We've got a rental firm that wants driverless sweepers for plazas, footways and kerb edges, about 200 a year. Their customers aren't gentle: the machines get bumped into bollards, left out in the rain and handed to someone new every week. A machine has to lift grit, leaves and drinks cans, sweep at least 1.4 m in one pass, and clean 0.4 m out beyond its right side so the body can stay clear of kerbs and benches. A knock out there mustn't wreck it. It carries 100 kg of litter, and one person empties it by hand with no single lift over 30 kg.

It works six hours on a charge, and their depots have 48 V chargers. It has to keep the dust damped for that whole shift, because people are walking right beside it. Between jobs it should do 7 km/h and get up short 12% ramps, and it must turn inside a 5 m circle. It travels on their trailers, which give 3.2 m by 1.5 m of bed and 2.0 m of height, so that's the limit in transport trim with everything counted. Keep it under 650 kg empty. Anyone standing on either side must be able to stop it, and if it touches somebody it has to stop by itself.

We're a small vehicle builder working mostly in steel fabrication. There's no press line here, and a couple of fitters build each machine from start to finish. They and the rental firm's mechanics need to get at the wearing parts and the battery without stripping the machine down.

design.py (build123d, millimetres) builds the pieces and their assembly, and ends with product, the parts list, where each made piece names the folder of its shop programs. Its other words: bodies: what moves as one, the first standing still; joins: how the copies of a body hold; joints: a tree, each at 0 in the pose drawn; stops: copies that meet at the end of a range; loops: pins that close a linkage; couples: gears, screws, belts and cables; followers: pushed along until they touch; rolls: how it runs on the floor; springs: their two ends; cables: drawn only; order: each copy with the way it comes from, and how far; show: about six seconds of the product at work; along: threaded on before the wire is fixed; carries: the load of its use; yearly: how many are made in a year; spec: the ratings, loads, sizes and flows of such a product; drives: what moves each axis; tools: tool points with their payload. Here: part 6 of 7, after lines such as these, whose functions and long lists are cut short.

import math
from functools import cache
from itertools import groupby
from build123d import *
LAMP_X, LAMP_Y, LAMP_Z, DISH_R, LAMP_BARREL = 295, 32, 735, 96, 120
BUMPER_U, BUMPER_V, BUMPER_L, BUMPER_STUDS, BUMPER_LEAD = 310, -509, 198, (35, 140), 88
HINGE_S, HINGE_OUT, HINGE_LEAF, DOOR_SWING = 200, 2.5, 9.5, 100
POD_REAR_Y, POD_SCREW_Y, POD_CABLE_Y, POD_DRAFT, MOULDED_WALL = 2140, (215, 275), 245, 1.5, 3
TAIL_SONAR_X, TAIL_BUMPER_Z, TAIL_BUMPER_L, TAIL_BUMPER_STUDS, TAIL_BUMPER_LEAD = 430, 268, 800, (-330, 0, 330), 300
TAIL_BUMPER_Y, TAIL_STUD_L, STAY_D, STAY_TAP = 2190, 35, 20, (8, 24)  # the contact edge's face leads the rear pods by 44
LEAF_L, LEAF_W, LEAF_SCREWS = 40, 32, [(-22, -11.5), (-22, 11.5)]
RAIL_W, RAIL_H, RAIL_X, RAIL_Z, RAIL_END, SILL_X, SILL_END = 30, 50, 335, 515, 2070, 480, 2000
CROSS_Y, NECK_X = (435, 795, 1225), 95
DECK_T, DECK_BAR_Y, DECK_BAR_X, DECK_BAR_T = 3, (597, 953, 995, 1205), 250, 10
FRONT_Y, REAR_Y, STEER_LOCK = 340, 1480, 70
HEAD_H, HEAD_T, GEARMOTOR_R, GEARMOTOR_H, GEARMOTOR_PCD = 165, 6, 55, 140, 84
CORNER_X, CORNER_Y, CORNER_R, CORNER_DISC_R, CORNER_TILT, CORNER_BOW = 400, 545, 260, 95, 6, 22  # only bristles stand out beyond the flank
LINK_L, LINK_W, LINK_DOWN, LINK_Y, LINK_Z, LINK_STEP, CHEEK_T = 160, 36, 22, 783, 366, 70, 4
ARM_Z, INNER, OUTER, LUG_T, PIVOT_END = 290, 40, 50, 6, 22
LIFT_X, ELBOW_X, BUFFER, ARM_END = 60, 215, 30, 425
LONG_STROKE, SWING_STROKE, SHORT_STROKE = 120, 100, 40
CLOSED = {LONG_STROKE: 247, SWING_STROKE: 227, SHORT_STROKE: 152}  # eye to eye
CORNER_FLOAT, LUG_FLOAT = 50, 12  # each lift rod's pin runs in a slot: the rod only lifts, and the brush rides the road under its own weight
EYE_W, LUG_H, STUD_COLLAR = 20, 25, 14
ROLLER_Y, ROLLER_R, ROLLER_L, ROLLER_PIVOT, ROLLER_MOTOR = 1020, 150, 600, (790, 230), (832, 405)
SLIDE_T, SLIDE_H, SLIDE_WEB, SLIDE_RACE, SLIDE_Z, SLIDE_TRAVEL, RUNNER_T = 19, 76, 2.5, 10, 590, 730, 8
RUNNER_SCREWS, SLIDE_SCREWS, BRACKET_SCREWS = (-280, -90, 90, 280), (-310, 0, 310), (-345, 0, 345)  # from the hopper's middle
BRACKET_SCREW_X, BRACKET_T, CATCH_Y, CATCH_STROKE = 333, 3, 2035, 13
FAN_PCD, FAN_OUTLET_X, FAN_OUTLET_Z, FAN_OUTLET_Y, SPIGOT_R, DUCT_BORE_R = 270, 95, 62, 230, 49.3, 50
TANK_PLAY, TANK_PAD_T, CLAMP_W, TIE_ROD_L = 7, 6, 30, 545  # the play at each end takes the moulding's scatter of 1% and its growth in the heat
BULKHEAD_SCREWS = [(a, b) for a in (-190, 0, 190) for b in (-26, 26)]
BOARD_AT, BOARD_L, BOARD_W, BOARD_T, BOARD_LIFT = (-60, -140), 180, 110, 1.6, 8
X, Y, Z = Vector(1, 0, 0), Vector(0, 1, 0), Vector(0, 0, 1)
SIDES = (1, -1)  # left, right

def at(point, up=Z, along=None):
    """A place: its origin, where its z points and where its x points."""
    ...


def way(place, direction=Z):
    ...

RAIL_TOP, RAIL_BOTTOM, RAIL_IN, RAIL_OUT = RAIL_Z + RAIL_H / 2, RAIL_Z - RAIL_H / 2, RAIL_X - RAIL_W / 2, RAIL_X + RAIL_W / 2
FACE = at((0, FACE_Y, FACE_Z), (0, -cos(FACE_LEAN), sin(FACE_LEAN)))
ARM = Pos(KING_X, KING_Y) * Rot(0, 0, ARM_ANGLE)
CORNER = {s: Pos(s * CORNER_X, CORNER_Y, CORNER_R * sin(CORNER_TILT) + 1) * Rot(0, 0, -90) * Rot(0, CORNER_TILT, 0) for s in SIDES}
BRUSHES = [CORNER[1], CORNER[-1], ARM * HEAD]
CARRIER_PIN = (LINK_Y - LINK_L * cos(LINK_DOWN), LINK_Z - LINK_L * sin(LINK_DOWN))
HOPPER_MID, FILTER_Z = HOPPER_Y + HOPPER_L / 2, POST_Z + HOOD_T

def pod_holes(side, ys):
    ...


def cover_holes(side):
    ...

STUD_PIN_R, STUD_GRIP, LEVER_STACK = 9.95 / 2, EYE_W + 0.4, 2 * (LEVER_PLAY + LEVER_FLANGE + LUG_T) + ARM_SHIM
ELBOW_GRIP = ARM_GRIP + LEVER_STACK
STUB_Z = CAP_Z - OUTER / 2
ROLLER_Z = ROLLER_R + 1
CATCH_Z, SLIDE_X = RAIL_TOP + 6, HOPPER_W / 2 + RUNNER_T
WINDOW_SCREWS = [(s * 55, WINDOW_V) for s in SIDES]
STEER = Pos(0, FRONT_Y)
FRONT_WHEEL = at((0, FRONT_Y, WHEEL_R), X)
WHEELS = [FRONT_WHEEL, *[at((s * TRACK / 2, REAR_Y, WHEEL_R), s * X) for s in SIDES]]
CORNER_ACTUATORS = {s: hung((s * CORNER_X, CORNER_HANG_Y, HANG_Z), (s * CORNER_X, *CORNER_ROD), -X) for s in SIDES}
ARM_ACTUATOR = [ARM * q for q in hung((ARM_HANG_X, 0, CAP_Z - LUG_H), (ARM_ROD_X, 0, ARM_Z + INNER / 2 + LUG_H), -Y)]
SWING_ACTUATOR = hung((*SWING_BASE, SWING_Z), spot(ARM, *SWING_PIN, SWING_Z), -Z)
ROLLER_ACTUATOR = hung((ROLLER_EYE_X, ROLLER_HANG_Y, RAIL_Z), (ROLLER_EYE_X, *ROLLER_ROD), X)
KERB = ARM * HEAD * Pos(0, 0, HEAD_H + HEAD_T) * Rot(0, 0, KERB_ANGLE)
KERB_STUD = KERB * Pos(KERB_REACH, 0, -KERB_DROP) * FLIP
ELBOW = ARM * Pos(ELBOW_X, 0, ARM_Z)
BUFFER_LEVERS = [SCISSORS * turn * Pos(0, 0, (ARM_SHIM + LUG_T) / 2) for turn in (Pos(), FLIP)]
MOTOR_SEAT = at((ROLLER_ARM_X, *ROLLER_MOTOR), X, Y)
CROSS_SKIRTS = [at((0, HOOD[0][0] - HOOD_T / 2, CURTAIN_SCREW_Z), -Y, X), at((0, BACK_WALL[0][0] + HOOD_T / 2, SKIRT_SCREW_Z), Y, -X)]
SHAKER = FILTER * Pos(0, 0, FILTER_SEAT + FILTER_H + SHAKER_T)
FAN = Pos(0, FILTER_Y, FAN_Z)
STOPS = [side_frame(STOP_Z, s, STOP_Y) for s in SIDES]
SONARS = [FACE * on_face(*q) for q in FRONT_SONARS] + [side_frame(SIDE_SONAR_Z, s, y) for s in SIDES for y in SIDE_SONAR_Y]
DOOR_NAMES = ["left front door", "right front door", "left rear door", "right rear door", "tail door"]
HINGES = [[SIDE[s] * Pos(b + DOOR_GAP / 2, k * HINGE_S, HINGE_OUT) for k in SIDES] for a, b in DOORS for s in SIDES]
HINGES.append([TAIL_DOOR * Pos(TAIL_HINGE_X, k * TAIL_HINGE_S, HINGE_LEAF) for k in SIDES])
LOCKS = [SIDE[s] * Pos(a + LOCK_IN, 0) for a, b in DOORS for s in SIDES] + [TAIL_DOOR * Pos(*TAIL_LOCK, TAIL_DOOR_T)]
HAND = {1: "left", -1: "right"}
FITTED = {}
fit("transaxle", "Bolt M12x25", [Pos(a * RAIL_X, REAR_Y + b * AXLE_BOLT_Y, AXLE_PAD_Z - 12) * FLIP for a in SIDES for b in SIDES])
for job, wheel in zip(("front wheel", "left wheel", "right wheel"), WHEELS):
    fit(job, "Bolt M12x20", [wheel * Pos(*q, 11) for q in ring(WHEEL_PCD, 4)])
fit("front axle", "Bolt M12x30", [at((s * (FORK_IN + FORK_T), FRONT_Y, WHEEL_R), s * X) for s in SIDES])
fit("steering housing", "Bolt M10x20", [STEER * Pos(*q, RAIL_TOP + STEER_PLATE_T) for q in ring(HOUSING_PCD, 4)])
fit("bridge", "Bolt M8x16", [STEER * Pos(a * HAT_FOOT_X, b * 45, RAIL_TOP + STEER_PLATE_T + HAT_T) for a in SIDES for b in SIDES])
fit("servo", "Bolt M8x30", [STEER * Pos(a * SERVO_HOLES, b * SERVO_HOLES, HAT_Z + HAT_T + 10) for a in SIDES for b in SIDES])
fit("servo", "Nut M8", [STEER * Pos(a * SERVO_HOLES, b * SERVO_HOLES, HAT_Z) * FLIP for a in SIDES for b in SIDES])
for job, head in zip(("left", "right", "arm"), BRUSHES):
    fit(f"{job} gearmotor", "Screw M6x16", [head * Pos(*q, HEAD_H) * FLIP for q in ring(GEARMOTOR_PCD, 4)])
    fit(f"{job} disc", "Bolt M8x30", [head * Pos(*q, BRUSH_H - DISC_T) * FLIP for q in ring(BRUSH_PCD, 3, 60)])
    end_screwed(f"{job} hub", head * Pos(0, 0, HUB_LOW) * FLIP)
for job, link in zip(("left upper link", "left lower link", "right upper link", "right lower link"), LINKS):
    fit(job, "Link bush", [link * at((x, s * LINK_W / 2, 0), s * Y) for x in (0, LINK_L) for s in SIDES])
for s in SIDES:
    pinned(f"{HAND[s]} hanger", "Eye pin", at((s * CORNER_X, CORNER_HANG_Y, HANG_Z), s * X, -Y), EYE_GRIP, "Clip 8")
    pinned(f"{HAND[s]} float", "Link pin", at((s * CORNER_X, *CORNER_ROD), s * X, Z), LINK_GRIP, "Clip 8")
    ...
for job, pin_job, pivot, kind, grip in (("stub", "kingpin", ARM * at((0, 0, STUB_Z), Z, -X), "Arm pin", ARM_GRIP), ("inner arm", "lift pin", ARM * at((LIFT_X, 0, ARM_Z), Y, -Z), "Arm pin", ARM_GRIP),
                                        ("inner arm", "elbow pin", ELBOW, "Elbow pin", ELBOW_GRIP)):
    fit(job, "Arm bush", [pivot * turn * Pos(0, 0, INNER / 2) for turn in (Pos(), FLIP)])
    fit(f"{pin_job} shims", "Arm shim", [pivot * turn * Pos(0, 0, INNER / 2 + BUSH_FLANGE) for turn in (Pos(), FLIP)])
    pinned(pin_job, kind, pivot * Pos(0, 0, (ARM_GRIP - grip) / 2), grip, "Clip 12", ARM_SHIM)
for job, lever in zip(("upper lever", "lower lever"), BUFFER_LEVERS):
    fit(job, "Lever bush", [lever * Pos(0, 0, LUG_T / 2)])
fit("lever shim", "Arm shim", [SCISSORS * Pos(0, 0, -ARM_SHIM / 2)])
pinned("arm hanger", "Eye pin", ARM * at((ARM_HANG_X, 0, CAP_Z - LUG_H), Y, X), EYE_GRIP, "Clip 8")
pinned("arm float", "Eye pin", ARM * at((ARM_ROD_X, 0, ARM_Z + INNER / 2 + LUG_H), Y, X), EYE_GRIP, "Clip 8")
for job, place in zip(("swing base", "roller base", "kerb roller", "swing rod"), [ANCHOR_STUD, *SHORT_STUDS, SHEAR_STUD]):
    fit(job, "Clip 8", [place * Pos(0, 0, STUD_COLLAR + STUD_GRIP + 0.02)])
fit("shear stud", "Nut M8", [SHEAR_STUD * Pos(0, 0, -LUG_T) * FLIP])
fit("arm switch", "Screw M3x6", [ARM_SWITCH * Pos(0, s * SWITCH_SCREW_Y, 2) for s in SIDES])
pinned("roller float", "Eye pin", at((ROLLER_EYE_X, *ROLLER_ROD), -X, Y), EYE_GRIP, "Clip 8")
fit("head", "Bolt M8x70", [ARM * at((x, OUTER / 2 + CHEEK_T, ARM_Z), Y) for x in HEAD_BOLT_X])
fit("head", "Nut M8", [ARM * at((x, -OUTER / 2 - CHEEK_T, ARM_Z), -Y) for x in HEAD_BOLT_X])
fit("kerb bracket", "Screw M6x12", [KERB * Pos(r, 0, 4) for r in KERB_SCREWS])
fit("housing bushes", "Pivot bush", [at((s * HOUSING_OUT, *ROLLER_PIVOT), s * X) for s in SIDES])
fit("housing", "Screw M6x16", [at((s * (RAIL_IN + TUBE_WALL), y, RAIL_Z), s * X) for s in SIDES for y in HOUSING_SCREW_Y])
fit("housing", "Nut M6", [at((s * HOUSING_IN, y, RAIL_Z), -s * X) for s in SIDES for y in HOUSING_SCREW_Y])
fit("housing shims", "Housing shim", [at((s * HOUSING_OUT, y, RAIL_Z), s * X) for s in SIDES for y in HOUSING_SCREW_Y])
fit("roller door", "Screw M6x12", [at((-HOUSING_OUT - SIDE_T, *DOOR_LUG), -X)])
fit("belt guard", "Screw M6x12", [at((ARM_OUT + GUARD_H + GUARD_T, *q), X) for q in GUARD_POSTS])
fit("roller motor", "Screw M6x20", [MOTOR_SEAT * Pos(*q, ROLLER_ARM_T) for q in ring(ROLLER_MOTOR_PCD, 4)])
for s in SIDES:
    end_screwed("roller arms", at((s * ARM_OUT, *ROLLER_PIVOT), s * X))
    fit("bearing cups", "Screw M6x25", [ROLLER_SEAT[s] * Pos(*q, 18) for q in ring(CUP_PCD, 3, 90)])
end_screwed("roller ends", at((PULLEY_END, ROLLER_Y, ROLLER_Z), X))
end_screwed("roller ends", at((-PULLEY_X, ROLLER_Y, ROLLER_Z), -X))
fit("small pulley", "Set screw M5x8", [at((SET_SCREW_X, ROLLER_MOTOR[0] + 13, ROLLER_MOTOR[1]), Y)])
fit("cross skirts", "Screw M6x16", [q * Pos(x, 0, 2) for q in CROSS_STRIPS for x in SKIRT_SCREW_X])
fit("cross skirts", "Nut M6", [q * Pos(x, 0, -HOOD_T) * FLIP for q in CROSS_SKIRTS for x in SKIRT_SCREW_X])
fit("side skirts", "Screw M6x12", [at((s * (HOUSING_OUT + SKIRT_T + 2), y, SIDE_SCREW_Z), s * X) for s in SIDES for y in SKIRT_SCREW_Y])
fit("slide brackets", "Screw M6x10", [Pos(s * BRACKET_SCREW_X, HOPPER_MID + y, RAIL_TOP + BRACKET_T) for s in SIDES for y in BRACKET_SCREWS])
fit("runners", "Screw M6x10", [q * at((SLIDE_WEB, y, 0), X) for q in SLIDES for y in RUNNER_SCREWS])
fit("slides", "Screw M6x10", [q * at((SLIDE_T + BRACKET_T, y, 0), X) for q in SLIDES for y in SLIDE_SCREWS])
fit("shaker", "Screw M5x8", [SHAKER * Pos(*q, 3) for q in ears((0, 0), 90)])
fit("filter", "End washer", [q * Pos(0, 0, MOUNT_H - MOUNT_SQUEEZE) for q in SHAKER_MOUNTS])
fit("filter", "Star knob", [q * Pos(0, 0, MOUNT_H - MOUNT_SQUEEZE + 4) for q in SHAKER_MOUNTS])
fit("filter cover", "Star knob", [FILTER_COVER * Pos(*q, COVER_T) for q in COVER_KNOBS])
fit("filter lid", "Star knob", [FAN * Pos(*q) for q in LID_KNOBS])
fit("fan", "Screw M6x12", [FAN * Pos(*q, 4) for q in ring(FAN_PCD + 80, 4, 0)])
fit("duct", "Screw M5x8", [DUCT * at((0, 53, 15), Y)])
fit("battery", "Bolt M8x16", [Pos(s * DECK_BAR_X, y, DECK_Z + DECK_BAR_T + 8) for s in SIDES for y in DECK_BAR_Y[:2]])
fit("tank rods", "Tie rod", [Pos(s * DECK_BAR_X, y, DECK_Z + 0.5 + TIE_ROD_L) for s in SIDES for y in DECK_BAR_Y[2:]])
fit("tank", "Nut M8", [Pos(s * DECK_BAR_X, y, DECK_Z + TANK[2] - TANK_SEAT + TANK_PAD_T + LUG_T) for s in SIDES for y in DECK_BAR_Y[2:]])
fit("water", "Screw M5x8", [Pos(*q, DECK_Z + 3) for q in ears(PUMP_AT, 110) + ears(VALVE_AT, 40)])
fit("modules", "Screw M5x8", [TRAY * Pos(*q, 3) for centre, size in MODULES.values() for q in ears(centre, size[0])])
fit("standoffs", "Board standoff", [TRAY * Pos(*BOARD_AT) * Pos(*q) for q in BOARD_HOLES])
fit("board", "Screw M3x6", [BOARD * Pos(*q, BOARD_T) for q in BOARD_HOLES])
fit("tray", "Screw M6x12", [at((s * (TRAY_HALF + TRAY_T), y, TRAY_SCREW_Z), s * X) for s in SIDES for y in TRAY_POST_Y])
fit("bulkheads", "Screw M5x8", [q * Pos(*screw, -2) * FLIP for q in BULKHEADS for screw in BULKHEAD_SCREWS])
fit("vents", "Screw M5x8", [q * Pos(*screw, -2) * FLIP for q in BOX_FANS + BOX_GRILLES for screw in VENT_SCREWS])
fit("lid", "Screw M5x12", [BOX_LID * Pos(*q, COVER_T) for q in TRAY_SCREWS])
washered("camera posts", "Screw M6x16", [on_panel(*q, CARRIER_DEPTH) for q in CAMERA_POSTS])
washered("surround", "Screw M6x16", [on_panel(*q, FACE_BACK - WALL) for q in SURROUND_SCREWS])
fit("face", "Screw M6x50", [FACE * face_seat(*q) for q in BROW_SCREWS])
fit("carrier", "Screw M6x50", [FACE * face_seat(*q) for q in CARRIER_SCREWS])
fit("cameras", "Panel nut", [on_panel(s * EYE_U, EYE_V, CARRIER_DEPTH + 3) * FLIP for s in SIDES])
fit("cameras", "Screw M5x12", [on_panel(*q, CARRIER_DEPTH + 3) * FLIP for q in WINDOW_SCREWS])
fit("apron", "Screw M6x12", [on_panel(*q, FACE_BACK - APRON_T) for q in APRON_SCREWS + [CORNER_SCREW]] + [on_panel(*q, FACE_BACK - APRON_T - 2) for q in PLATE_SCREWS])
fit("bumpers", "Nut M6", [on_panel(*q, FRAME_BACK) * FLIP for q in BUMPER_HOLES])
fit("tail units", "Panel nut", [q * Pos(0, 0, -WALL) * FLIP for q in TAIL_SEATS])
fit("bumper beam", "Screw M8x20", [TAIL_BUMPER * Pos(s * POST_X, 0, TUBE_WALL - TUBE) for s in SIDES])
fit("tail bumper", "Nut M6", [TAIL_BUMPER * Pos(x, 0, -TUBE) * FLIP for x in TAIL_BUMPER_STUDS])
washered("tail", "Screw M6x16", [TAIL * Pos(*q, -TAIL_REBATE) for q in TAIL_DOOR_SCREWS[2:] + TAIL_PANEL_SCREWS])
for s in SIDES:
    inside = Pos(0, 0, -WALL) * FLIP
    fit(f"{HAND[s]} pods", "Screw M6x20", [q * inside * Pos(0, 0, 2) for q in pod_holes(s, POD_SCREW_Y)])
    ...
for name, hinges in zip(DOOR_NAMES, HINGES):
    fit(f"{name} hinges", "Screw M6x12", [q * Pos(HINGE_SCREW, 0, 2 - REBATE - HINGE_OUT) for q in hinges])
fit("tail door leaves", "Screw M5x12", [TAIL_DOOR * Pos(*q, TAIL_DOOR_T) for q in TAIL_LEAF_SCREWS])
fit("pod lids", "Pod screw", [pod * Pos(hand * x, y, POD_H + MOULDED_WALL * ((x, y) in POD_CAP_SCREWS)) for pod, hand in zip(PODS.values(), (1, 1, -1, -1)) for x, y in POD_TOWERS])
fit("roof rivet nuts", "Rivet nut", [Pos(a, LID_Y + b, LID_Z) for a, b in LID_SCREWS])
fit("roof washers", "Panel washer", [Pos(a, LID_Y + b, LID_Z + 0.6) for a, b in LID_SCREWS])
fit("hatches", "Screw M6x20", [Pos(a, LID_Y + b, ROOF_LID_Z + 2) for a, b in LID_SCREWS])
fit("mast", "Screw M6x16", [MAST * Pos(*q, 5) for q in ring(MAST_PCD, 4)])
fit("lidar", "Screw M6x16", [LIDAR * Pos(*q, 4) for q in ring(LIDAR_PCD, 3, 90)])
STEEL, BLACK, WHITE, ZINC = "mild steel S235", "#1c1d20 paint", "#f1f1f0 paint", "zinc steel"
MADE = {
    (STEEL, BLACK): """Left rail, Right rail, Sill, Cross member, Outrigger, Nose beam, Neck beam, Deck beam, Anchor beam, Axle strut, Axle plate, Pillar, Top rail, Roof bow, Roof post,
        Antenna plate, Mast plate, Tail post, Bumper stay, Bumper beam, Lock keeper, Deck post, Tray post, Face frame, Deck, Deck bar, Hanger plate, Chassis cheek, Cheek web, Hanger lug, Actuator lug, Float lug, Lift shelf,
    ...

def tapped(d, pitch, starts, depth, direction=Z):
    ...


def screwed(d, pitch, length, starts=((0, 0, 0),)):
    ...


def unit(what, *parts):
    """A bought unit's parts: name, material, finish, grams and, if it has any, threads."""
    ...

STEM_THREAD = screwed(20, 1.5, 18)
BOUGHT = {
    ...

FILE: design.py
    **unit("sealed push button M20, 1 NO, IP67", ("Reset button", "plastic and brass", "blue plastic", 30, STEM_THREAD)),
    **unit("inductive switch 24 V, PNP, range 3, IP67", ("Arm switch", "plastic", "black plastic", 20)),
    **unit("float level switch with reed contact in a spin-weld boss 16", ("Level switch", "HDPE", "black plastic", 20)),
    **unit("modular bulkhead connector with gasket, keyed 150 A, 40 A, signal and coaxial inserts, IP65",
           ("Bulkhead connector", "plastic and brass", "dark grey plastic", 700, tapped(5, 0.8, BULKHEAD_SCREWS, 7))),
    **unit("fanless autonomy computer 24 V 100 W with satellite and inertial positioning", ("Autonomy computer", "aluminium", "blackened steel", 2800)),
    **unit("Ethernet switch and mobile router 12 V 10 W", ("Network unit", "steel", "dark grey paint", 400)),
    **unit("LED headlamp 5.75 inch with halo, 24 V 30 W", ("Headlamp", "aluminium", "black paint", 650, screwed(LAMP_BARREL, 2, 30)), ("Headlamp halo", "polycarbonate", "white plastic", 30),
           ("Headlamp optic", "polycarbonate", "chrome", 90), ("Lamp ring", "aluminium", "black paint", 130, tapped(LAMP_BARREL, 2, [(0, 0, 0)], 12))),
    **unit("32-line lidar 12 V 12 W, Ethernet", ("Lidar base", "aluminium", "#d8d8dc paint", 450), ("Lidar window", "polycarbonate", "#08080a plastic", 500), ("Lidar cap", "aluminium", "#d8d8dc paint", 100)),
    **unit("satellite antenna 150, 5 V", ("Antenna", "ASA", "white plastic", 400, STEM_THREAD)),
    **unit("dome camera 66, 12 V 2 W", ("Face camera", "aluminium and glass", "#060608 plastic", 220, STEM_THREAD)),
    **unit("fisheye camera 84, 12 V 2 W", ("Dome camera", "aluminium and glass", "#060608 plastic", 150, STEM_THREAD)),
    **unit("stereo depth camera 12 V 5 W", ("Depth camera", "aluminium and glass", "#24262e plastic", 450, tapped(5, 0.8, [(u, 0, 0) for u, v in WINDOW_SCREWS], 12))),
    **unit("ultrasonic sensor 5 V 0.5 W, bonded flange", ("Front sonar", "plastic", "#20242f plastic", 20), ("Side sonar", "plastic", "dark grey plastic", 20)),
    **unit("amber LED beacon 24 V 3 W", ("Beacon", "polycarbonate", "#ff9412 plastic", 120, STEM_THREAD)),
    **unit("LED tail lamp 24 V 3 W", ("Tail lamp", "polycarbonate", "red plastic", 120, STEM_THREAD)),
    **unit("charge socket 58 V 30 A with cap, two pilot pins and a two-channel plug switch, IP67", ("Charge socket", "plastic and brass", "black plastic", 110, STEM_THREAD)),
    **unit("emergency stop button 22 mm, 40 mm head, twist release, 2 NC", ("Stop collar", "PA6", "black plastic", 14, screwed(22, 1.5, 12.5, [(0, 0, -0.5)])), ("Stop head", "PA6", "red plastic", 14),
           ("Stop nut", "PA6", "grey plastic", 4, tapped(22, 1.5, [(0, 0, -8)], 6)), ("Stop contacts", "PA6", "grey plastic", 28)),
    **unit("weatherproof loudspeaker 66, 8 ohm 5 W", ("Loudspeaker", "plastic and steel", "black plastic", 110)),
    **unit("contact bumper, two normally closed channels, two M6 studs", ("Bumper", "rubber on an aluminium rail", "#24262c rubber", 380, screwed(6, 1, 14, [(u, 0, 0) for u in BUMPER_STUDS]))),
    **unit("cranked torque hinge, 100 degrees, 2 N m", ("Hinge foot", "zinc", WHITE, 35), ("Hinge leaf", "zinc", WHITE, 22, tapped(5, 0.8, [(*q, -HINGE_LEAF) for q in LEAF_SCREWS], 8, -Z))),
    **unit("quarter-turn cam lock 19 with detent and key", ("Lock barrel", "zinc", WHITE, 35, screwed(19, 1, 16)), ("Lock nut", "steel", ZINC, 4, tapped(19, 1, [(0, 0, 0)], 4)), ("Lock cam", "steel", "chrome", 40)),
    **unit("recessed pull 36 x 180", ("Door pull", "ABS", "#b9bcc2 plastic", 25)),
    **unit("contact edge 800, overtravel 30, two normally closed channels, three M6 studs", ("Tail bumper", "rubber on an aluminium rail", "#24262c rubber", 700, screwed(6, 1, TAIL_STUD_L, [(x, 0, 0) for x in TAIL_BUMPER_STUDS]))),
    **unit("three-member telescopic ball slide 76 x 19 x 760, travel 730, 220 kg a pair, with end stops and hold-out detent",
           ("Slide channel", "steel", ZINC, 2600, tapped(6, 1, [(SLIDE_T, y, 0) for y in SLIDE_SCREWS], 8, -X)), ("Slide rail", "steel", ZINC, 1000)),
    **unit("bonding eye plate 60 x 30", ("Strap eye", "stainless steel", "stainless steel", 30)),
    **unit("self-adhesive hollow D seal 10 x 22, EPDM, 2.3 m", ("Front door seal", "rubber EPDM", "black rubber", 130)),
    **unit("self-adhesive hollow D seal 10 x 22, EPDM, 1.9 m", ("Rear door seal", "rubber EPDM", "black rubber", 105)),
    **unit("self-adhesive hollow D seal 10 x 10, EPDM, 35 N/m, 1.4 m", ("Outlet gasket", "rubber EPDM", "black rubber", 50)),
    **unit("self-adhesive flocked lip seal 12 x 10, EPDM, 15 N/m, 2.8 m", ("Hopper seal", "rubber EPDM", "black rubber", 110)),
    **unit("T sealing profile 30 x 6, EPDM, 3.2 m", ("Tail seal", "rubber EPDM", "#d9d9d6 rubber", 150)),
    **unit("bead of polyurethane sealant", ("Brow seal", "rubber", "#d9d9d6 rubber", 15)),
    **unit("rotary shaft seal 32 x 47 x 7, NBR", ("Cap seal", "rubber NBR", "black rubber", 10)),
    **unit("shim ring DIN 988, 16 x 22 x 1", ("Arm shim", "steel", "ground steel", 1.4)),
    **unit("shim washer 6.6 x 22 x 2", ("Housing shim", "steel", ZINC, 5.4)),
    **unit("plain spacer 10.2 x 16 x 9", ("Eye spacer", "PA6", "black plastic", 1.2)),
    **unit("plain spacer 6.2 x 8 x 3.5", ("Panel sleeve", "stainless steel", "stainless steel", 0.6)),
    **unit("spring indexing plunger M16 x 1.5, pin 8, stroke 13, with rest position", ("Plunger body", "stainless steel", "stainless steel", 60, screwed(16, 1.5, 5.5)), ("Plunger pin", "stainless steel", "stainless steel", 45)),
    **unit("star knob 32, M6x16 stud, DIN 6336", ("Star knob", "PA6 and steel", "black plastic", 12, screwed(6, 1, 16))),
    **unit("blind rivet nut M6, thin wide head, sheet 3-5.5, steel", ("Rivet nut", "steel", ZINC, 4, tapped(6, 1, [(0, 0, -7)], 7, -Z))),
    **unit("large or penny washer ISO7093 M6, 18 x 1.6, zinc steel", ("Panel washer", "mild steel", ZINC, 2.79)),
    **unit("cable grommet for a hole of 8", ("Lid grommet", "rubber", "black rubber", 1)),
    **unit("cable grommet for a hole of 12", ("Pod grommet", "rubber", "black rubber", 2)),
    **unit("cable grommet for a hole of 12 in a wall of 3.5", ("Tail grommet", "rubber", "black rubber", 1)),
    **unit("cable grommet for a hole of 22", ("Mast grommet", "rubber", "black rubber", 5)),
    **unit("bonding stud M6 x 42, head 30", ("Bonding stud", "steel", ZINC, 17, screwed(6, 1, 42))),
    **unit("hexagon standoff M3 x 8, male and female", ("Board standoff", "brass", "brass", 2, screwed(3, 0.5, 5) + tapped(3, 0.5, [(0, 0, BOARD_LIFT)], 6, -Z))),
    **{f"Bearing {half} ring": {"bought": "BEARING 6205"} for half in ("outer", "inner")},  # 6205-2RS, sealed on both sides; the seals are left out
    **{kind: {"bought": f"{standard} {kind.split()[-1]}"} for kind in FITTED for start, standard in
       (("Screw", "ISO7380"), ("Bolt", "ISO4017"), ("Nut", "ISO7040"), ("Clip", "DIN6799"), ("Set screw", "ISO4026")) if kind.startswith(start)},
    "White screw M6x16": {"bought": "ISO7380 M6x16", "finish": WHITE},
    "Screw M6x50": {"bought": "ISO7380 M6x50", "finish": "blackened steel"},
    "Pod screw": {"bought": "TAPPING 3.5x16", "finish": WHITE},
    "Clinch stud": {"bought": "STUD M6x16"},
    "Panel nut": {"bought": "ISO4035 M20x1.5"},
    "Tie rod": {"bought": f"ROD M8x{TIE_ROD_L}"},
}
PIECES = {**{name: {"folder": name.lower().replace(" ", "_"), "material": material, "finish": finish}
             for (material, finish), names in MADE.items() for name in map(str.strip, names.split(","))}, **BOUGHT}
PIECES["Deck bar"]["threads"] = tapped(8, 1.25, [(s * DECK_BAR_X, 0, 0) for s in SIDES], DECK_BAR_T)


def n(kind, *numbers):
    """Copies of a piece, by number."""
    return [f"{kind}-{k}" for k in numbers or (1,)]


def upto(kind, count):
    return n(kind, *range(1, count + 1))


def one(*kinds):
    return [f"{kind}-1" for kind in kinds]


def fittings(*jobs):
    """Copy, kind and place of each fastener, pin or bush of these jobs."""
    return [(f"{kind}-{k}", kind, place) for job in jobs for kind, members in FITTED.items() for k, (its, place) in enumerate(members, 1) if its == job]


def of(*jobs):
    return [copy for copy, kind, place in fittings(*jobs)]


def xyz(v):
    return list(Vector(v))


BIN_FLOORS = upto("Front bin floor", 4) + upto("Rear bin floor", 4)
BIN_WALLS = upto("Front bin wall", 8) + upto("Rear bin wall", 8)
BODIES = {
    "chassis": one("Front member"),
    "fork": one("Steering stem", "Stem key", "Stem nut", "Fork crown", "Steering output", "Front axle") + upto("Taper cone", 2) + upto("Fork leg", 2) + upto("Axle sleeve", 2)
    + upto("Bearing inner ring", 2) + of("front axle"),
    "front wheel": one("Front hub", "Tyre", "Rim") + upto("Bearing outer ring", 2) + of("front wheel"),
    "swing post": one("Swing post", "Swing cap", "Cap rib", "Swing lug") + upto("Post cheek", 2) + upto("Actuator lug", 2) + one("Shear stud")
    + of("kingpin", "kingpin shims", "lift pin", "lift pin shims", "arm hanger", "swing rod", "shear stud"),
    "inner arm": one("Inner arm", "Elbow stop", "Arm switch") + n("Float lug", 1, 2) + of("inner arm", "arm switch"),
    "upper lever": n("Buffer lever", 1) + of("upper lever"), "lower lever": n("Buffer lever", 2) + of("lower lever"),
    "outer arm": one("Outer arm", "Elbow plate", "Spring plate", "Head plate", "Kerb bracket") + n("Elbow stop", 2) + n("Short stud", 2) + upto("Head cheek", 2) + n("Brush gearmotor", 3) + n("Nozzle", 3)
    + of("elbow pin", "elbow pin shims", "lever shim", "head", "kerb bracket", "arm gearmotor", "kerb roller"),
    "arm brush": n("Brush shaft", 3) + n("Brush hub", 3) + one("Arm brush") + of("arm disc", "arm hub"),
    "kerb roller": one("Kerb roller"),
    "swing actuator": one("Swing actuator"), "swing rod": one("Swing rod"),
    "arm actuator": n("Short actuator", 1), "arm rod": n("Short rod", 1), "arm float": of("arm float"),
    "roller actuator": n("Short actuator", 2), "roller rod": n("Short rod", 2), "roller float": of("roller float"),
    "roller arms": one("Roller pivot shaft", "Drive arm", "Idler arm", "Lift shelf", "Roller motor", "Roller belt", "Belt guard") + upto("Guard post", 2) + upto("Bearing cup", 2) + n("Bearing outer ring", 3, 4)
    + n("Float lug", 3, 4) + of("roller motor", "roller arms", "bearing cups", "belt guard"),
    "roller": one("Roller brush", "Drive hub", "Idler hub", "Pulley key", "Large pulley") + n("Bearing inner ring", 3, 4) + of("roller ends"),
    "roller motor": one("Roller motor shaft", "Small pulley") + of("small pulley"),
    "impeller": one("Impeller"),
    "shaker weight": one("Shaker weight"),
    "hopper": one("Hopper tub", "Hopper front", "Hopper back", "Hopper ramp", "Hopper handle", "Hopper tab", "Plunger body") + upto("Hopper runner", 2) + upto("Slide rail", 2) + of("runners")
    + BIN_FLOORS + BIN_WALLS + upto("Bin handle", 16),
    "hopper catch": one("Plunger pin"),
}
for k, hand in enumerate(HAND.values(), 1):
    BODIES |= {
        f"{hand} wheel": n("Half shaft", k) + n("Tyre", k + 1) + n("Rim", k + 1) + of(f"{hand} wheel"),
        f"{hand} upper link": n("Lift link", 2 * k - 1) + of(f"{hand} upper link"),
        f"{hand} lower link": n("Lift link", 2 * k) + of(f"{hand} lower link"),
        f"{hand} carrier": n("Carrier plate", k) + n("Carrier cheek", 2 * k - 1, 2 * k) + n("Brush gearmotor", k) + n("Nozzle", k) + of(f"{hand} gearmotor", f"{hand} carrier"),
        f"{hand} brush": n("Brush shaft", k) + n("Brush hub", k) + n("Corner brush", k) + of(f"{hand} disc", f"{hand} hub"),
        f"{hand} actuator": n("Long actuator", k), f"{hand} rod": n("Long rod", k), f"{hand} float": of(f"{hand} float", f"{hand} spacers"),
    }
LEAVES = upto("Front door", 2) + upto("Rear door", 2) + one("Tail door")
DOOR_EXTRAS = [n("Door pull", 1), n("Door pull", 2), [], [], one("Door liner")]
for k, (name, leaf, extras) in enumerate(zip(DOOR_NAMES, LEAVES, DOOR_EXTRAS), 1):
    BODIES |= {name: [leaf] + extras + n("Hinge leaf", 2 * k - 1, 2 * k) + n("Lock barrel", k) + n("Lock nut", k) + n("Strap eye", k) + of(f"{name} leaves"), f"{name} lock": n("Lock cam", k)}


def join(how, firsts, seconds):
    """Each of the first copies to each of the second."""
    return [[a, b, how] for a in firsts for b in seconds]


def pairs(how, firsts, seconds):
    """The first copies, in equal shares, to the second ones in turn."""
    return [[a, seconds[k * len(seconds) // len(firsts)], how] for k, a in enumerate(firsts)]


RAILS, SILLS, FLANKS, TOP_RAILS = one("Left rail", "Right rail"), upto("Sill", 2), one("Left flank", "Right flank"), upto("Top rail", 2)
HOUSING_SIDES = one("Housing side", "Arched side")
FACE_SPACERS = upto("Long spacer", 2) + upto("Short spacer", 2) + upto("Carrier spacer", 2)
JOINS = [
    *join("weld", RAILS + SILLS + upto("Nose beam", 2) + upto("Neck beam", 2) + one("Kingpin stub"), one("Front member")),
    *join("weld", upto("Cross member", 2) + one("Deck"), RAILS), *join("weld", upto("Neck beam", 2), n("Cross member", 1)),
    *join("weld", upto("Deck beam", 2), upto("Cross member", 2)), *join("weld", upto("Deck beam", 2) + upto("Neck beam", 2) + upto("Cross member", 2), one("Deck")),
    *pairs("weld", upto("Outrigger", 8), RAILS), *pairs("weld", upto("Outrigger", 8), SILLS),
    *pairs("weld", upto("Axle strut", 4), RAILS), *pairs("weld", upto("Axle strut", 4), upto("Axle plate", 2)),
    *pairs("weld", upto("Chassis cheek", 4), n("Outrigger", 1, 5)), *join("weld", one("Steering plate"), upto("Nose beam", 2)),
    *pairs("weld", upto("Chassis cheek", 4), upto("Cheek web", 2)), *pairs("weld", upto("Cheek web", 2), n("Outrigger", 1, 5)),
    *join("weld", upto("Deck bar", 4) + one("Anchor stud"), one("Deck")), *join("weld", n("Short stud", 1), one("Right rail")),
    *join("weld", one("Right rail", "Deck", "Anchor stud") + n("Neck beam", 2), one("Anchor beam")),
    *pairs("weld", n("Deck post", 1, 2, 3, 4, 5, 7, 8, 9, 10, 11), RAILS), *pairs("weld", n("Deck post", 6, 12), SILLS), *pairs("weld", upto("Tray post", 4), RAILS),
    *pairs("weld", n("Deck post", 5, 6, 11, 12), upto("Hanger plate", 2)), *pairs("weld", upto("Hanger lug", 4), upto("Hanger plate", 2)),
    *join("weld", n("Deck post", 1, 2, 3, 4, 7, 8, 9, 10) + upto("Filter box half", 2) + upto("Filter post", 4), one("Filter deck")),
    *join("weld", upto("Filter box half", 2), one("Filter box rim")), *join("weld", n("Filter box half", 1), n("Filter box half", 2)),
    *pairs("weld", upto("Pillar", 8), SILLS), *pairs("weld", upto("Pillar", 8), TOP_RAILS), *join("weld", upto("Roof bow", 4), TOP_RAILS),
    *pairs("weld", upto("Roof post", 6), upto("Roof bow", 3)), *pairs("weld", upto("Roof post", 6), ["Antenna plate-1", "Mast plate-1", "Antenna plate-2"]),
    *pairs("weld", upto("Tail post", 2), RAILS), *join("weld", upto("Tail post", 2), n("Roof bow", 4)), *join("weld", one("Lock keeper"), n("Tail post", 1)),
    *pairs("weld", upto("Bumper stay", 2), upto("Tail post", 2)),
    *join("weld", SILLS + TOP_RAILS + upto("Nose beam", 2) + one("Camera beam"), one("Face frame")), *join("weld", upto("Camera post", 4), one("Camera beam")),
    *join("weld", upto("Filter box half", 2) + one("Filter deck", "Filter box rim") + n("Strap tab", 5), one("Filter port")),
    *pairs("weld", n("Strap tab", 1, 3, 2, 4), TOP_RAILS), *pairs("weld", upto("Tank stop", 2), n("Outrigger", 2, 6)),
    *join("weld", one("Steering stem") + upto("Fork leg", 2), one("Fork crown")),
    *pairs("weld", upto("Carrier cheek", 4), upto("Carrier plate", 2)),
    *join("weld", one("Swing cap", "Swing lug") + upto("Post cheek", 2), one("Swing post")), *join("weld", upto("Actuator lug", 2) + one("Cap rib"), one("Swing cap")),
    *join("weld", n("Float lug", 1, 2) + n("Elbow stop", 1), one("Inner arm")),
    *join("weld", one("Elbow plate", "Spring plate"), one("Outer arm")), *join("weld", n("Elbow stop", 2), one("Spring plate")),
    *join("weld", upto("Head cheek", 2), one("Head plate")), *join("weld", n("Short stud", 2), one("Kerb bracket")),
    *join("weld", one("Idler arm") + n("Float lug", 3, 4), one("Lift shelf")),
    *join("weld", one("Roller hood", "Roller back wall", "Outlet plate"), HOUSING_SIDES), *join("weld", one("Roller hood", "Roller back wall"), one("Outlet plate")),
    *join("weld", one("Hopper front", "Hopper back", "Hopper ramp") + upto("Hopper runner", 2), one("Hopper tub")), *join("weld", one("Hopper handle", "Hopper tab"), one("Hopper back")),
    *join("weld", one("Door lug"), one("Roller door")), *join("weld", upto("Guard post", 2), one("Drive arm")), *join("weld", one("Duct guard"), one("Exhaust duct")),
    *pairs("weld", BIN_WALLS, BIN_FLOORS), *join("rests", BIN_FLOORS, one("Hopper tub")), *join("weld", one("Hopper ramp"), one("Hopper front")),
    *[weld for k in range(1, 16, 2) for weld in join("weld", BIN_WALLS[k - 1:k + 1], n("Bin handle", k, k + 1))],
    *join("weld", one("Filler", "Tank strainer", "Level switch"), one("Water tank")),  # the tank's fittings are spin-welded
    *join("weld", upto("Loom rail", 2) + upto("Box wall", 2), one("Electronics tray", "Box flange")),
    *join("weld", upto("Loom rail", 2), upto("Box wall", 2)), *join("weld", one("Mast foot", "Mast head"), one("Mast tube")),
    *pairs("press", upto("Taper cup", 2), one("Steering housing")), *pairs("press", one("Stem seal"), one("Steering housing")), *pairs("press", upto("Taper cone", 2), one("Steering stem")),
    *pairs("press", upto("Bearing outer ring", 2), one("Front hub")), *pairs("press", n("Bearing outer ring", 3, 4), upto("Bearing cup", 2)),
    *pairs("press", upto("Link bush", 16), upto("Lift link", 4)), *pairs("press", of("stub"), one("Kingpin stub")), *pairs("press", of("inner arm"), one("Inner arm")),
    *pairs("press", of("housing bushes"), HOUSING_SIDES), *join("press", one("Steering housing", "Cap seal"), one("Steering cap")),
    # Rivet nuts are upset and clinch studs are pressed into the sheet, which flows into their grooves; drawn as plain shanks
    *pairs("crimp", of("left rivet nuts", "right rivet nuts"), FLANKS), *pairs("crimp", of("roof rivet nuts"), one("Roof")),
    *pairs("glue", of("left studs", "right studs"), FLANKS), *pairs("glue", upto("Side sonar", 6), FLANKS), *pairs("glue", one("Loudspeaker"), one("Left flank")),
    *pairs("glue", upto("Front sonar", 2) + one("Surround"), one("Face panel")), *pairs("glue", upto("Seam seal", 2), TOP_RAILS),
    *join("glue", one("Face panel"), FACE_SPACERS), *join("glue", one("Door liner"), one("Tail door")), *pairs("glue", upto("Tank pad", 2), upto("Tank clamp", 2)),
    *pairs("press", upto("Clinch stud", 4), upto("Service cover", 2)),
    *pairs("glue", upto("Hinge leaf", 10), LEAVES), *pairs("glue", upto("Door pull", 2), LEAVES[:2]), *pairs("glue", upto("Strap eye", 5), LEAVES[:4] + one("Door liner")),
    *pairs("glue", upto("Front door seal", 2), FLANKS), *pairs("glue", upto("Rear door seal", 2), FLANKS), *join("glue", n("Side sonar", 7, 8) + one("Tail seal"), one("Tail")),
    *join("glue", upto("Seam seal", 2) + one("Tail seal"), one("Roof")), *join("glue", one("Brow seal"), one("Surround")),
    *pairs("glue", one("Box gasket", "Cover gasket", "Filter seal"), one("Electronics lid", "Filter cover", "Panel filter")),
    *pairs("glue", one("Outlet gasket"), one("Outlet plate")), *pairs("glue", one("Hopper seal"), one("Filter deck")), *pairs("glue", one("Lid gasket", "Roof gasket"), one("Filter lid", "Roof lid")),
    *pairs("glue", of("roller ends")[2:], one("Drive hub", "Idler hub")), *pairs("glue", of("left hub", "right hub", "arm hub")[1::2], upto("Brush shaft", 3)),
]


def hinge(name, on, moves, place, **more):
    """A hinge about the z of a place."""
    return {"name": name, "type": "hinge", "on": on, "moves": moves, "at": xyz(place.position), "axis": xyz(way(place)), **more}


def loop(first, second, place):
    return {"between": [first, second], "at": xyz(place.position), "axis": xyz(way(place))}


def drive(joint, by, rated, peak, speed, brake=False):
    return {"joint": joint, "by": by, "rated": rated, "peak": peak, "speed": speed, "brake": brake}


PLUNGER = one("Plunger body", "Plunger pin")
JOINTS = [
    hinge("steering", "chassis", "fork", STEER * Pos(0, 0, RAIL_TOP), range=[-STEER_LOCK, STEER_LOCK]),
    hinge("front wheel", "fork", "front wheel", FRONT_WHEEL),
    hinge("arm swing", "chassis", "swing post", ARM * Pos(0, 0, STUB_Z)),
    hinge("arm lift", "swing post", "inner arm", ARM * at((LIFT_X, 0, ARM_Z), -Y)),
    hinge("arm buffer", "inner arm", "outer arm", ELBOW, range=[-BUFFER, BUFFER]),
    hinge("upper lever", "outer arm", "upper lever", Pos(BUFFER_LEVERS[0].position), range=[-BUFFER, 0]),
    hinge("lower lever", "outer arm", "lower lever", Pos(BUFFER_LEVERS[1].position), range=[0, BUFFER]),
    hinge("arm brush", "outer arm", "arm brush", BRUSHES[2] * Pos(0, 0, HEAD_H)),
    hinge("kerb roller", "outer arm", "kerb roller", KERB_STUD * Pos(0, 0, STUD_COLLAR + STUD_GRIP / 2)),
    hinge("roller lift", "chassis", "roller arms", at((0, *ROLLER_PIVOT), X)),
    hinge("roller", "roller arms", "roller", at((0, ROLLER_Y, ROLLER_Z), X)),
    hinge("roller motor", "roller arms", "roller motor", MOTOR_SEAT),
    hinge("fan", "chassis", "impeller", FAN * Pos(0, 0, 2 * FAN_OUTLET_Z)),
    hinge("shaker", "chassis", "shaker weight", SHAKER * at((0, 25, 40), Y)),
    {"name": "hopper", "type": "slide", "on": "chassis", "moves": "hopper", "at": [0, HOPPER_MID, SLIDE_Z], "axis": [0, 1, 0], "range": [0, SLIDE_TRAVEL],
     "after": {"tail door lock": 90, "tail door": DOOR_SWING, "hopper catch": CATCH_STROKE}},  # drawn out to its stops, its eight bins are lifted out, the heaviest 27 kg when brimful of wet sand
    {"name": "hopper catch", "type": "slide", "on": "hopper", "moves": "hopper catch", "at": [RAIL_X, CATCH_Y, CATCH_Z + 18], "axis": [0, 0, 1], "range": [0, CATCH_STROKE], "holds_by": PLUNGER},
]
LOOPS, JOINT_STOPS = [], [{"joint": "arm buffer", "at": s * BUFFER, "between": one("Elbow stop", "Spring plate")} for s in SIDES]
JOINT_STOPS += [{"joint": joint, "at": 0, "between": [lever, "Elbow stop-2"]} for joint, lever in zip(("upper lever", "lower lever"), upto("Buffer lever", 2))]
JOINT_STOPS += [{"joint": "hopper catch", "at": end, "between": PLUNGER} for end in (0, CATCH_STROKE)]
JOINT_STOPS += [{"joint": "hopper", "at": end, "between": one("Slide channel", "Slide rail")} for end in (0, SLIDE_TRAVEL)]
DRIVES = [
    drive("steering", one("Steering servo", "Steering output"), 100, 250, 45),
    drive("arm brush", n("Brush gearmotor", 3) + n("Brush shaft", 3), 10, 20, 720),
    drive("roller", one("Roller motor", "Roller motor shaft"), 14, 30, 3000),
    drive("fan", one("Fan", "Impeller"), 1.1, 2, 24000),
    drive("shaker", one("Shaker motor", "Shaker weight"), 0.15, 0.4, 18000),
]


def actuate(name, on, onto, places, size, number):
    """A push rod: it swivels on its rear pin, slides out, and is pinned to what it moves."""
    base, tip = places
    stroke = {"Long": LONG_STROKE, "Swing": SWING_STROKE, "Short": SHORT_STROKE}[size]
    closed = round(CLOSED[stroke] - (tip.position - base.position).length, 1)
    parts = n(f"{size} actuator", number) + n(f"{size} rod", number)
    JOINTS.append(hinge(f"{name} actuator pin", on, f"{name} actuator", base * Rot(90, 0, 0)))
    JOINTS.append({"name": f"{name} push rod", "type": "slide", "on": f"{name} actuator", "moves": f"{name} rod", "at": xyz(tip.position), "axis": xyz(way(base)), "range": [closed, round(closed + stroke, 1)],
                   **({"after": {f"{onto}.slide": 0}} if "float" in onto else {})})  # a lift rod works with its pin at the top of the slot
    JOINT_STOPS.extend({"joint": f"{name} push rod", "at": end, "between": parts} for end in JOINTS[-1]["range"])
    LOOPS.append(loop(f"{name} rod", onto, tip * Rot(90, 0, 0)))
    DRIVES.append(drive(f"{name} push rod", parts, 1000, 1000, 15, True))


def suspend(name, on, pin_at, travel, slotted):
    """A lift rod's pin at the top of its slot; it runs down the slot as the road raises the brush."""
    JOINTS.append({"name": name, "type": "turn-slide", "on": on, "moves": name, "at": xyz(pin_at.position), "axis": [0, 0, -1], "about": xyz(way(pin_at, Y)), "range": [0, travel], "holds_by": "load"})
    JOINT_STOPS.extend({"joint": f"{name}.slide", "at": end, "between": [next(copy for copy in of(name) if "pin" in copy), slotted]} for end in (0, travel))


actuate("swing", "chassis", "swing post", SWING_ACTUATOR, "Swing", 1)
suspend("arm float", "inner arm", ARM_ACTUATOR[1], LUG_FLOAT, "Float lug-1")
actuate("arm", "swing post", "arm float", ARM_ACTUATOR, "Short", 1)
suspend("roller float", "roller arms", ROLLER_ACTUATOR[1], LUG_FLOAT, "Float lug-3")
actuate("roller", "chassis", "roller float", ROLLER_ACTUATOR, "Short", 2)
for k, (s, hand) in enumerate(HAND.items(), 1):
    JOINTS += [
        hinge(f"{hand} wheel", "chassis", f"{hand} wheel", at(WHEELS[k].position, X)),
        hinge(f"{hand} brush lift", "chassis", f"{hand} upper link", at((s * CORNER_X, LINK_Y, LINK_Z), -X)),
        hinge(f"{hand} lower link", "chassis", f"{hand} lower link", at((s * CORNER_X, LINK_Y, LINK_Z - LINK_STEP), -X)),
        hinge(f"{hand} carrier", f"{hand} upper link", f"{hand} carrier", at((s * CORNER_X, *CARRIER_PIN), X)),
        hinge(f"{hand} brush", f"{hand} carrier", f"{hand} brush", CORNER[s] * Pos(0, 0, HEAD_H)),
    ]
    LOOPS.append(loop(f"{hand} lower link", f"{hand} carrier", at((s * CORNER_X, CARRIER_PIN[0], CARRIER_PIN[1] - LINK_STEP), X)))
    suspend(f"{hand} float", f"{hand} carrier", CORNER_ACTUATORS[s][1], CORNER_FLOAT, f"Carrier cheek-{2 * k}")
    actuate(hand, "chassis", f"{hand} float", CORNER_ACTUATORS[s], "Long", k)
    DRIVES += [drive(f"{hand} wheel", one("Transaxle") + n("Half shaft", k), 65, 165, 600, True), drive(f"{hand} brush", n("Brush gearmotor", k) + n("Brush shaft", k), 10, 20, 720)]

for k, (name, hinges, lock) in enumerate(zip(DOOR_NAMES, HINGES, LOCKS), 1):
    knuckle = n("Hinge foot", 2 * k - 1) + n("Hinge leaf", 2 * k - 1)
    JOINTS += [hinge(name, "chassis", name, hinges[0] * Rot(-90, 0, 0), range=[0, DOOR_SWING], after={f"{name} lock": 90}, holds_by=knuckle),
               hinge(f"{name} lock", name, f"{name} lock", lock, holds_by=n("Lock barrel", k) + n("Lock cam", k))]
    JOINT_STOPS.append({"joint": name, "at": DOOR_SWING, "between": [LEAVES[k - 1], knuckle[0]]})


def put(copies, *moves):
    """A step of the order; the moves lead from the copies' place outward."""
    if len(moves) == 1:
        return {"put": copies, "from": xyz(moves[0].normalized()), "travel": round(moves[0].length)}
    return {"put": copies, "path": [xyz(move) for move in moves]} if moves else {"put": copies}


def fasten(*jobs):
    """Each fastener, pin or bush of these jobs goes in along its own axis, each clip from the side."""
    steps = []
    for job in jobs:
        for copy, kind, place in sorted(fittings(job), key=lambda f: ("washer" not in f[1]) + ("shim" in f[1]) + 2 * f[1].startswith(("Clip", "Nut"))):
            length = int(kind.rpartition("x")[2]) if " M" in kind and "x" in kind else 20
            move = X * 16 if kind.startswith("Clip") else -Z * (ELBOW_GRIP + 7 if kind == "Elbow pin" else 70) if kind.endswith(("pin", "stud")) else Z * (length + 5)
            steps.append(put([copy], way(place, move)))
    return steps


def aside(name, steps, *moves):
    """What is built on the bench, then put in as one."""
    return [{"group": name, "steps": steps}, put([f"@{name}"], *moves)]


def each(copies, places, move):
    return [put([copy], way(place, move)) for copy, place in zip(copies, places)]


def both(copies, move):
    """A left and a right copy, or a left and a right half of the copies, from their own sides."""
    half = len(copies) // 2
    return [put(copies[:half], move), put(copies[half:], Vector(-move.X, move.Y, move.Z))]


def brush_head(job, k, disc):
    """Gearmotor, nozzle and hub go onto a head plate."""
    up = way(BRUSHES[k - 1])
    return [put(n("Brush gearmotor", k) + n("Brush shaft", k), up * 60), *fasten(f"{job} gearmotor"), put(n("Nozzle", k), up * 20), put(n("Brush hub", k), up * -50), *fasten(f"{job} hub"),
            put(disc, up * -60), *fasten(f"{job} disc")]


def corner_unit(k, s):
    hand = HAND[s]
    steps = [put(n("Long actuator", k) + n("Long rod", k), way(CORNER_ACTUATORS[s][0], Z * 170)), *fasten(f"{hand} hanger")]
    for number, name in ((2 * k - 1, f"{hand} upper link"), (2 * k, f"{hand} lower link")):
        steps += aside(name, [put(n("Lift link", number)), *fasten(name)], -Z * 150)
    carrier = [put(n("Carrier plate", k)), put(n("Carrier cheek", 2 * k - 1, 2 * k), Z * 30), *brush_head(hand, k, n("Corner brush", k))]
    return [*steps, *fasten(f"{hand} links"), *aside(f"{hand} carrier", carrier, -Z * 120), *fasten(f"{hand} carrier"),
            put(of(f"{hand} spacers"), Z * 55, -Y * 25, X * s * 300), *fasten(f"{hand} float")]


def flank_unit(k, s):
    hand, out = HAND[s], X * s
    pods = ["Left pod-1", "Right pod-2"] if s > 0 else ["Right pod-1", "Left pod-2"]
    under = ["Dome camera-1", "Beacon-2"] if s > 0 else ["Beacon-1", "Dome camera-2"]
    steps = [put([FLANKS[k - 1]]), *fasten(f"{hand} rivet nuts", f"{hand} studs"), *each(n("Side sonar", 3 * k - 2, 3 * k - 1, 3 * k), SONARS[3 * k - 1:], Z * 30),
             put(pods, out * 40), put(of(f"{hand} pod nuts"), Z * 80), put(n("Pod plate", 2 * k - 1, 2 * k), out * -20), *fasten(f"{hand} pods"), *each(n("Pod grommet", 2 * k - 1, 2 * k), pod_holes(s, [POD_CABLE_Y]), -Z * 25), put(under, -Z * 30),
             *aside(f"{hand} cover", [put(n("Service cover", k)), *fasten(f"{hand} cover studs")], way(cover_holes(s)[0], Z * 30)), *fasten(f"{hand} cover"),
             *aside(f"{hand} stop button", [put(n("Stop collar", k) + n("Stop head", k))], way(STOPS[k - 1], Z * 30)), *each(n("Stop nut", k) + n("Stop contacts", k), [STOPS[k - 1]] * 2, -Z * 30)]
    return aside(f"{hand} flank", steps + [put(one("Loudspeaker"), -out * 30)] * (s > 0), out * 100)


def door_unit(k, name):
    out, hinges = way(LOCKS[k - 1]), HINGES[k - 1]
    knuckles = [put(n("Hinge foot", j) + n("Hinge leaf", j), out * 40) for j in (2 * k - 1, 2 * k)]
    from_above = (out * -32, -X * 50, Z * 560, out * -100, Z * 600) if name == "tail door" else (out * -80, Z * 550)
    eye = n("Strap eye", k)
    if name == "tail door":
        extras = aside("liner", [put(one("Door liner")), put(eye, out * 30)], out * -30)
    else:
        extras = [*[put([copy], out * 30) for copy in DOOR_EXTRAS[k - 1]], put(eye, out * -20)]
    return [*knuckles, *fasten(f"{name} hinges"), *aside(name, [put([LEAVES[k - 1]]), *extras], way(hinges[0], -X * 2.5), out * 60),
            *fasten(f"{name} leaves"), put(n("Lock barrel", k), out * 40), put(n("Lock nut", k), *from_above), put(n("Lock cam", k), *from_above)]


def bin_unit(k):
    steps = [put(BIN_FLOORS[k - 1:k]), *both(BIN_WALLS[2 * k - 2:2 * k], X * 20), put(n("Bin handle", 2 * k - 1, 2 * k), Z * 40)]
    return aside(f"bin {k}", steps, Z * 400)


ARM_OUTWARD, FORWARD = way(ARM, X), way(FACE)
ORDER = [
    # The frame is welded in a jig, then coated
    put(one("Front member")), put(RAILS + upto("Neck beam", 2), Y * 50), *both(SILLS, X * 50), put(upto("Cross member", 2) + upto("Outrigger", 8), Z * 60),
    put(upto("Nose beam", 2) + one("Kingpin stub"), -Y * 50), put(upto("Axle strut", 4) + upto("Deck beam", 2) + one("Anchor beam"), -Z * 60), put(upto("Axle plate", 2), -Z * 50),
    put(upto("Chassis cheek", 4), -Y * 50), put(upto("Cheek web", 2), -Z * 50),
    put(one("Steering plate", "Deck"), Z * 50), put(upto("Deck bar", 4) + one("Anchor stud"), Z * 70), put(n("Short stud", 1), -X * 20),
    put(upto("Deck post", 12) + upto("Tray post", 4), Z * 80), put(upto("Hanger plate", 2) + one("Filter deck"), Z * 50), put(upto("Hanger lug", 4), -Z * 30),
    put(upto("Filter post", 4) + upto("Tank stop", 2), Z * 50), *both(upto("Filter box half", 2), X * 50), put(one("Filter port"), Y * 50), put(n("Strap tab", 5), Y * 50), put(one("Filter box rim"), Z * 50),
    put(upto("Pillar", 8), Z * 50), put(TOP_RAILS, Z * 50), put(upto("Roof bow", 4), Z * 50), put(upto("Roof post", 6), Z * 50), put(upto("Antenna plate", 2) + one("Mast plate"), Z * 50),
    put(upto("Tail post", 2), Y * 50), put(one("Lock keeper") + upto("Bumper stay", 2), Y * 50), put(one("Face frame"), FORWARD * 50),
    put(one("Camera beam"), FORWARD * -50), put(upto("Camera post", 4), FORWARD * 50), put(upto("Strap tab", 4), -Z * 30), *fasten("stub"),
    # Axle, steering and wheels
    put(one("Transaxle") + upto("Half shaft", 2), -Z * 200), *fasten("transaxle"),
    *aside("steering housing", [put(one("Steering housing")), put(n("Taper cup", 1), -Z * 50), put(n("Taper cup", 2), Z * 40), put(n("Taper cone", 1), -Z * 50), put(one("Stem seal"), -Z * 30)], -Z * 120),
    *fasten("steering housing"),
    *aside("fork", [put(one("Fork crown")), put(one("Steering stem"), Z * 30), put(upto("Fork leg", 2), -Z * 30)], -Z * 240),
    put(n("Taper cone", 2), Z * 140), put(one("Stem nut"), Z * 120), *aside("steering cap", [put(one("Steering cap")), put(one("Cap seal"), Z * 20)], Z * 130),
    put(one("Stem key"), X * 20), put(one("Servo bridge"), Z * 90), *fasten("bridge"),
    put(one("Steering servo", "Steering output"), Z * 80), *fasten("servo"),
    *aside("front wheel", [put(one("Front hub")), put(n("Bearing outer ring", 1) + n("Bearing inner ring", 1), X * 30), put(one("Front axle"), -X * 150),
                           put(n("Bearing outer ring", 2) + n("Bearing inner ring", 2), -X * 60), *both(upto("Axle sleeve", 2), X * 40), put(one("Tyre", "Rim"), X * 150), *fasten("front wheel")], -Z * 250),
    *fasten("front axle"), put(n("Tyre", 2) + n("Rim", 2), X * 120), put(n("Tyre", 3) + n("Rim", 3), -X * 120), *fasten("left wheel", "right wheel"),
    # Roller
    *aside("roller housing", [put(n("Housing side", 1)), put(one("Roller hood", "Roller back wall"), -X * 30), put(one("Arched side"), -X * 30), put(one("Outlet plate"), Y * 30),
                              put(one("Outlet gasket"), Y * 30), *fasten("housing bushes")], -Z * 120), put(of("housing shims"), -Z * 50),
    *[put([copy], way(place, Z * 45)) if "Screw" in kind else put([copy], way(place, Z * 20), Y * (ROLLER_MOTOR[0] - place.position.Y), -Z * 60, -Y * 40, -Z * 450) for copy, kind, place in fittings("housing")],
    *each(one("Inlet curtain", "Cross skirt"), CROSS_SKIRTS, Z * 20), *each(upto("Cross strip", 2), CROSS_SKIRTS, Z * 20), *fasten("cross skirts"),
    *aside("drive arm", [put(one("Drive arm")), put(upto("Guard post", 2), X * 20),
                         *aside("motor with pulley", [put(one("Roller motor", "Roller motor shaft")), put(one("Small pulley"), X * 50), *fasten("small pulley")], -X * 70),
                         *fasten("roller motor")], X * 2, -Y * 140, -Z * 500),
    put(one("Roller pivot shaft"), -X * 700),
    *aside("roller", [put(one("Roller brush")), *both(one("Drive hub", "Idler hub"), X * 40)], -X * 900),
    *aside("roller door", [put(one("Roller door")), put(one("Door lug"), -X * 20)], -X * 60), *fasten("roller door"),
    *aside("idler arm", [put(one("Idler arm")), put(one("Lift shelf"), -X * 20), put(n("Float lug", 3, 4), Z * 20), put(n("Short actuator", 2) + n("Short rod", 2), Z * 40), *fasten("roller float")], -X * 60),
    *fasten("roller arms", "roller base"),
    *[step for k, s in enumerate(SIDES, 1) for step in aside(f"{HAND[s]} bearing cup", [put(n("Bearing cup", k)), put(n("Bearing outer ring", k + 2) + n("Bearing inner ring", k + 2), X * -s * 30)], X * s * 60)],
    *fasten("bearing cups"), put(one("Pulley key"), Y * 5, X * 40), put(one("Large pulley"), X * 50), *fasten("roller ends"), {"put": one("Roller belt"), "in_place": "wound"},
    put(one("Belt guard"), X * 90), *fasten("belt guard"),
    put(upto("Side skirt", 2), -Z * 100), put(upto("Side strip", 2), -Z * 100), *fasten("side skirts"),
    # Corner brushes and outreach arm
    *corner_unit(1, 1), *corner_unit(2, -1),
    *aside("outreach arm", [
        put(one("Swing post")), put(one("Swing cap"), Z * 30), put(one("Swing lug"), ARM_OUTWARD * -30), put(upto("Post cheek", 2) + upto("Actuator lug", 2), -Z * 80), put(one("Cap rib"), Z * 20),
        put(one("Shear stud"), Z * 30), *fasten("shear stud"),
        *aside("inner arm", [put(one("Inner arm")), put(n("Elbow stop", 1), -Z * 20), put(n("Float lug", 1, 2), Z * 20), *fasten("inner arm"),
                             put(one("Arm switch"), Z * 20), *fasten("arm switch")], -Z * 100), put(of("lift pin shims"), -Z * 50), *fasten("lift pin"),
        *aside("outer arm", [put(one("Outer arm")), put(one("Elbow plate"), Z * 20), put(one("Spring plate"), -Z * 20), put(n("Elbow stop", 2), -Z * 20)], ARM_OUTWARD * 80),
        put(of("elbow pin shims"), way(ARM, Y * 32)),
        *aside("upper lever", [put(n("Buffer lever", 1)), *fasten("upper lever")], -Z * 40), put(of("lever shim"), -Z * 40),
        *aside("lower lever", [put(n("Buffer lever", 2)), *fasten("lower lever")], -Z * 40), *fasten("elbow pin"), put(one("Buffer spring"), ARM_OUTWARD * -35, -Z * 40),
        put(n("Short actuator", 1) + n("Short rod", 1), ARM_OUTWARD * 60), *fasten("arm hanger", "arm float"),
        *aside("arm head", [put(one("Head plate")), put(upto("Head cheek", 2), Z * 30), *brush_head("arm", 3, one("Arm brush")),
                            *aside("kerb guard", [put(one("Kerb bracket")), put(n("Short stud", 2), way(KERB_STUD, Z * 20)), put(one("Kerb roller"), way(KERB_STUD, Z * 30)), *fasten("kerb roller")], way(KERB, Z * 60)),
                            *fasten("kerb bracket")], ARM_OUTWARD * 150),
        *fasten("head")], -Y * 55, -Z * 100),
    put(of("kingpin shims"), X * 50), *fasten("kingpin"), put(one("Swing actuator", "Swing rod"), Z * 50), *fasten("swing base", "swing rod"),
    # Water
    put(one("Water pump", "Water valve"), Z * 50), *fasten("water"),
    put(one("Water tank"), Z * 950), *both(one("Tank strainer", "Level switch"), X * 70), put(one("Filler"), Z * 20), *fasten("tank rods"),
    put(upto("Tank pad", 2), Z * 50), put(upto("Tank clamp", 2), Z * 50), *fasten("tank"),
    # Fan and hopper
    *aside("filter lid", [put(one("Filter lid")), put(one("Lid gasket"), -Z * 20), put(one("Lid grommet"), Z * 20), put(one("Fan", "Impeller"), Z * 30), *fasten("fan")], Z * 600), *fasten("filter lid"),
    *aside("duct", [put(one("Exhaust duct")), put(one("Duct guard"), Y * 20)], Y * 350), *fasten("duct"),
    put(upto("Slide bracket", 2), Z * 20, Y * 900), *fasten("slide brackets"), put(one("Hopper seal"), -Z * 20, Y * 900),
    *aside("hopper", [put(one("Hopper tub")), put(one("Hopper ramp"), Z * 400), put(one("Hopper front"), -Y * 20), put(one("Hopper back"), Y * 20), *both(upto("Hopper runner", 2), X * 30),
                      put(one("Hopper handle", "Hopper tab"), Y * 20), *[put(n("Slide channel", k) + n("Slide rail", k), X * s * 30) for k, s in enumerate(SIDES, 1)], *fasten("runners"),
                      *[step for k in range(1, 9) for step in bin_unit(k)]], Y * 900), *fasten("slides"),
    put(PLUNGER, Z * 30),
    # Skin
    put(one("Surround"), FORWARD * 100), *fasten("surround"), put(one("Apron", "Left corner", "Right cheek"), FORWARD * 100), put(one("Number plate"), FORWARD * 30), *fasten("apron"),
    put(upto("Bumper", 2), FORWARD * 30), *fasten("bumpers"),
    *aside("cameras", [put(one("Sensor carrier")), put(upto("Face camera", 2) + one("Depth camera"), FORWARD * 30), *fasten("cameras")], FORWARD * 80), *fasten("camera posts"),
    *aside("face", [put(one("Face panel")), put(FACE_SPACERS, FORWARD * -30), *each(upto("Front sonar", 2), SONARS, Z * 30),
                    *[put(n("Headlamp", k) + n("Headlamp halo", k) + n("Headlamp optic", k), -Y * 100) for k in (1, 2)], put(upto("Lamp ring", 2), Y * 80)], FORWARD * 150),
    *fasten("face", "carrier"),
    *aside("tail", [put(one("Tail")), put(upto("Tail lamp", 2) + n("Dome camera", 3) + n("Side sonar", 7, 8) + one("Charge socket", "Reset button", "Tail grommet"), Y * 30),
                    *fasten("tail units"), put(one("Tail seal"), -Y * 30)], Y * 200), *fasten("tail"),
    put(one("Bumper beam"), Y * 30), *fasten("bumper beam"), put(one("Tail bumper"), Y * 50), *fasten("tail bumper"),
    put(upto("Seam seal", 2), Z * 30), *flank_unit(1, 1), *flank_unit(2, -1), *fasten("flank sleeves", "flanks"),
    *[put([copy], way(place, Z * 55), Z * 500) if place.position.Y < CROSS_Y[0] else put([copy], way(place, Z * 25)) for copy, kind, place in fittings("flank nuts")[::-1]],
    *both(upto("Front door seal", 2), X * 40), *both(upto("Rear door seal", 2), X * 40),
    # Battery and electronics box go in through the left front doorway, filter and shaker through the tail's, as they do in service
    put(one("Battery"), Z * 180, -Y * 50, X * 900), *fasten("battery"),
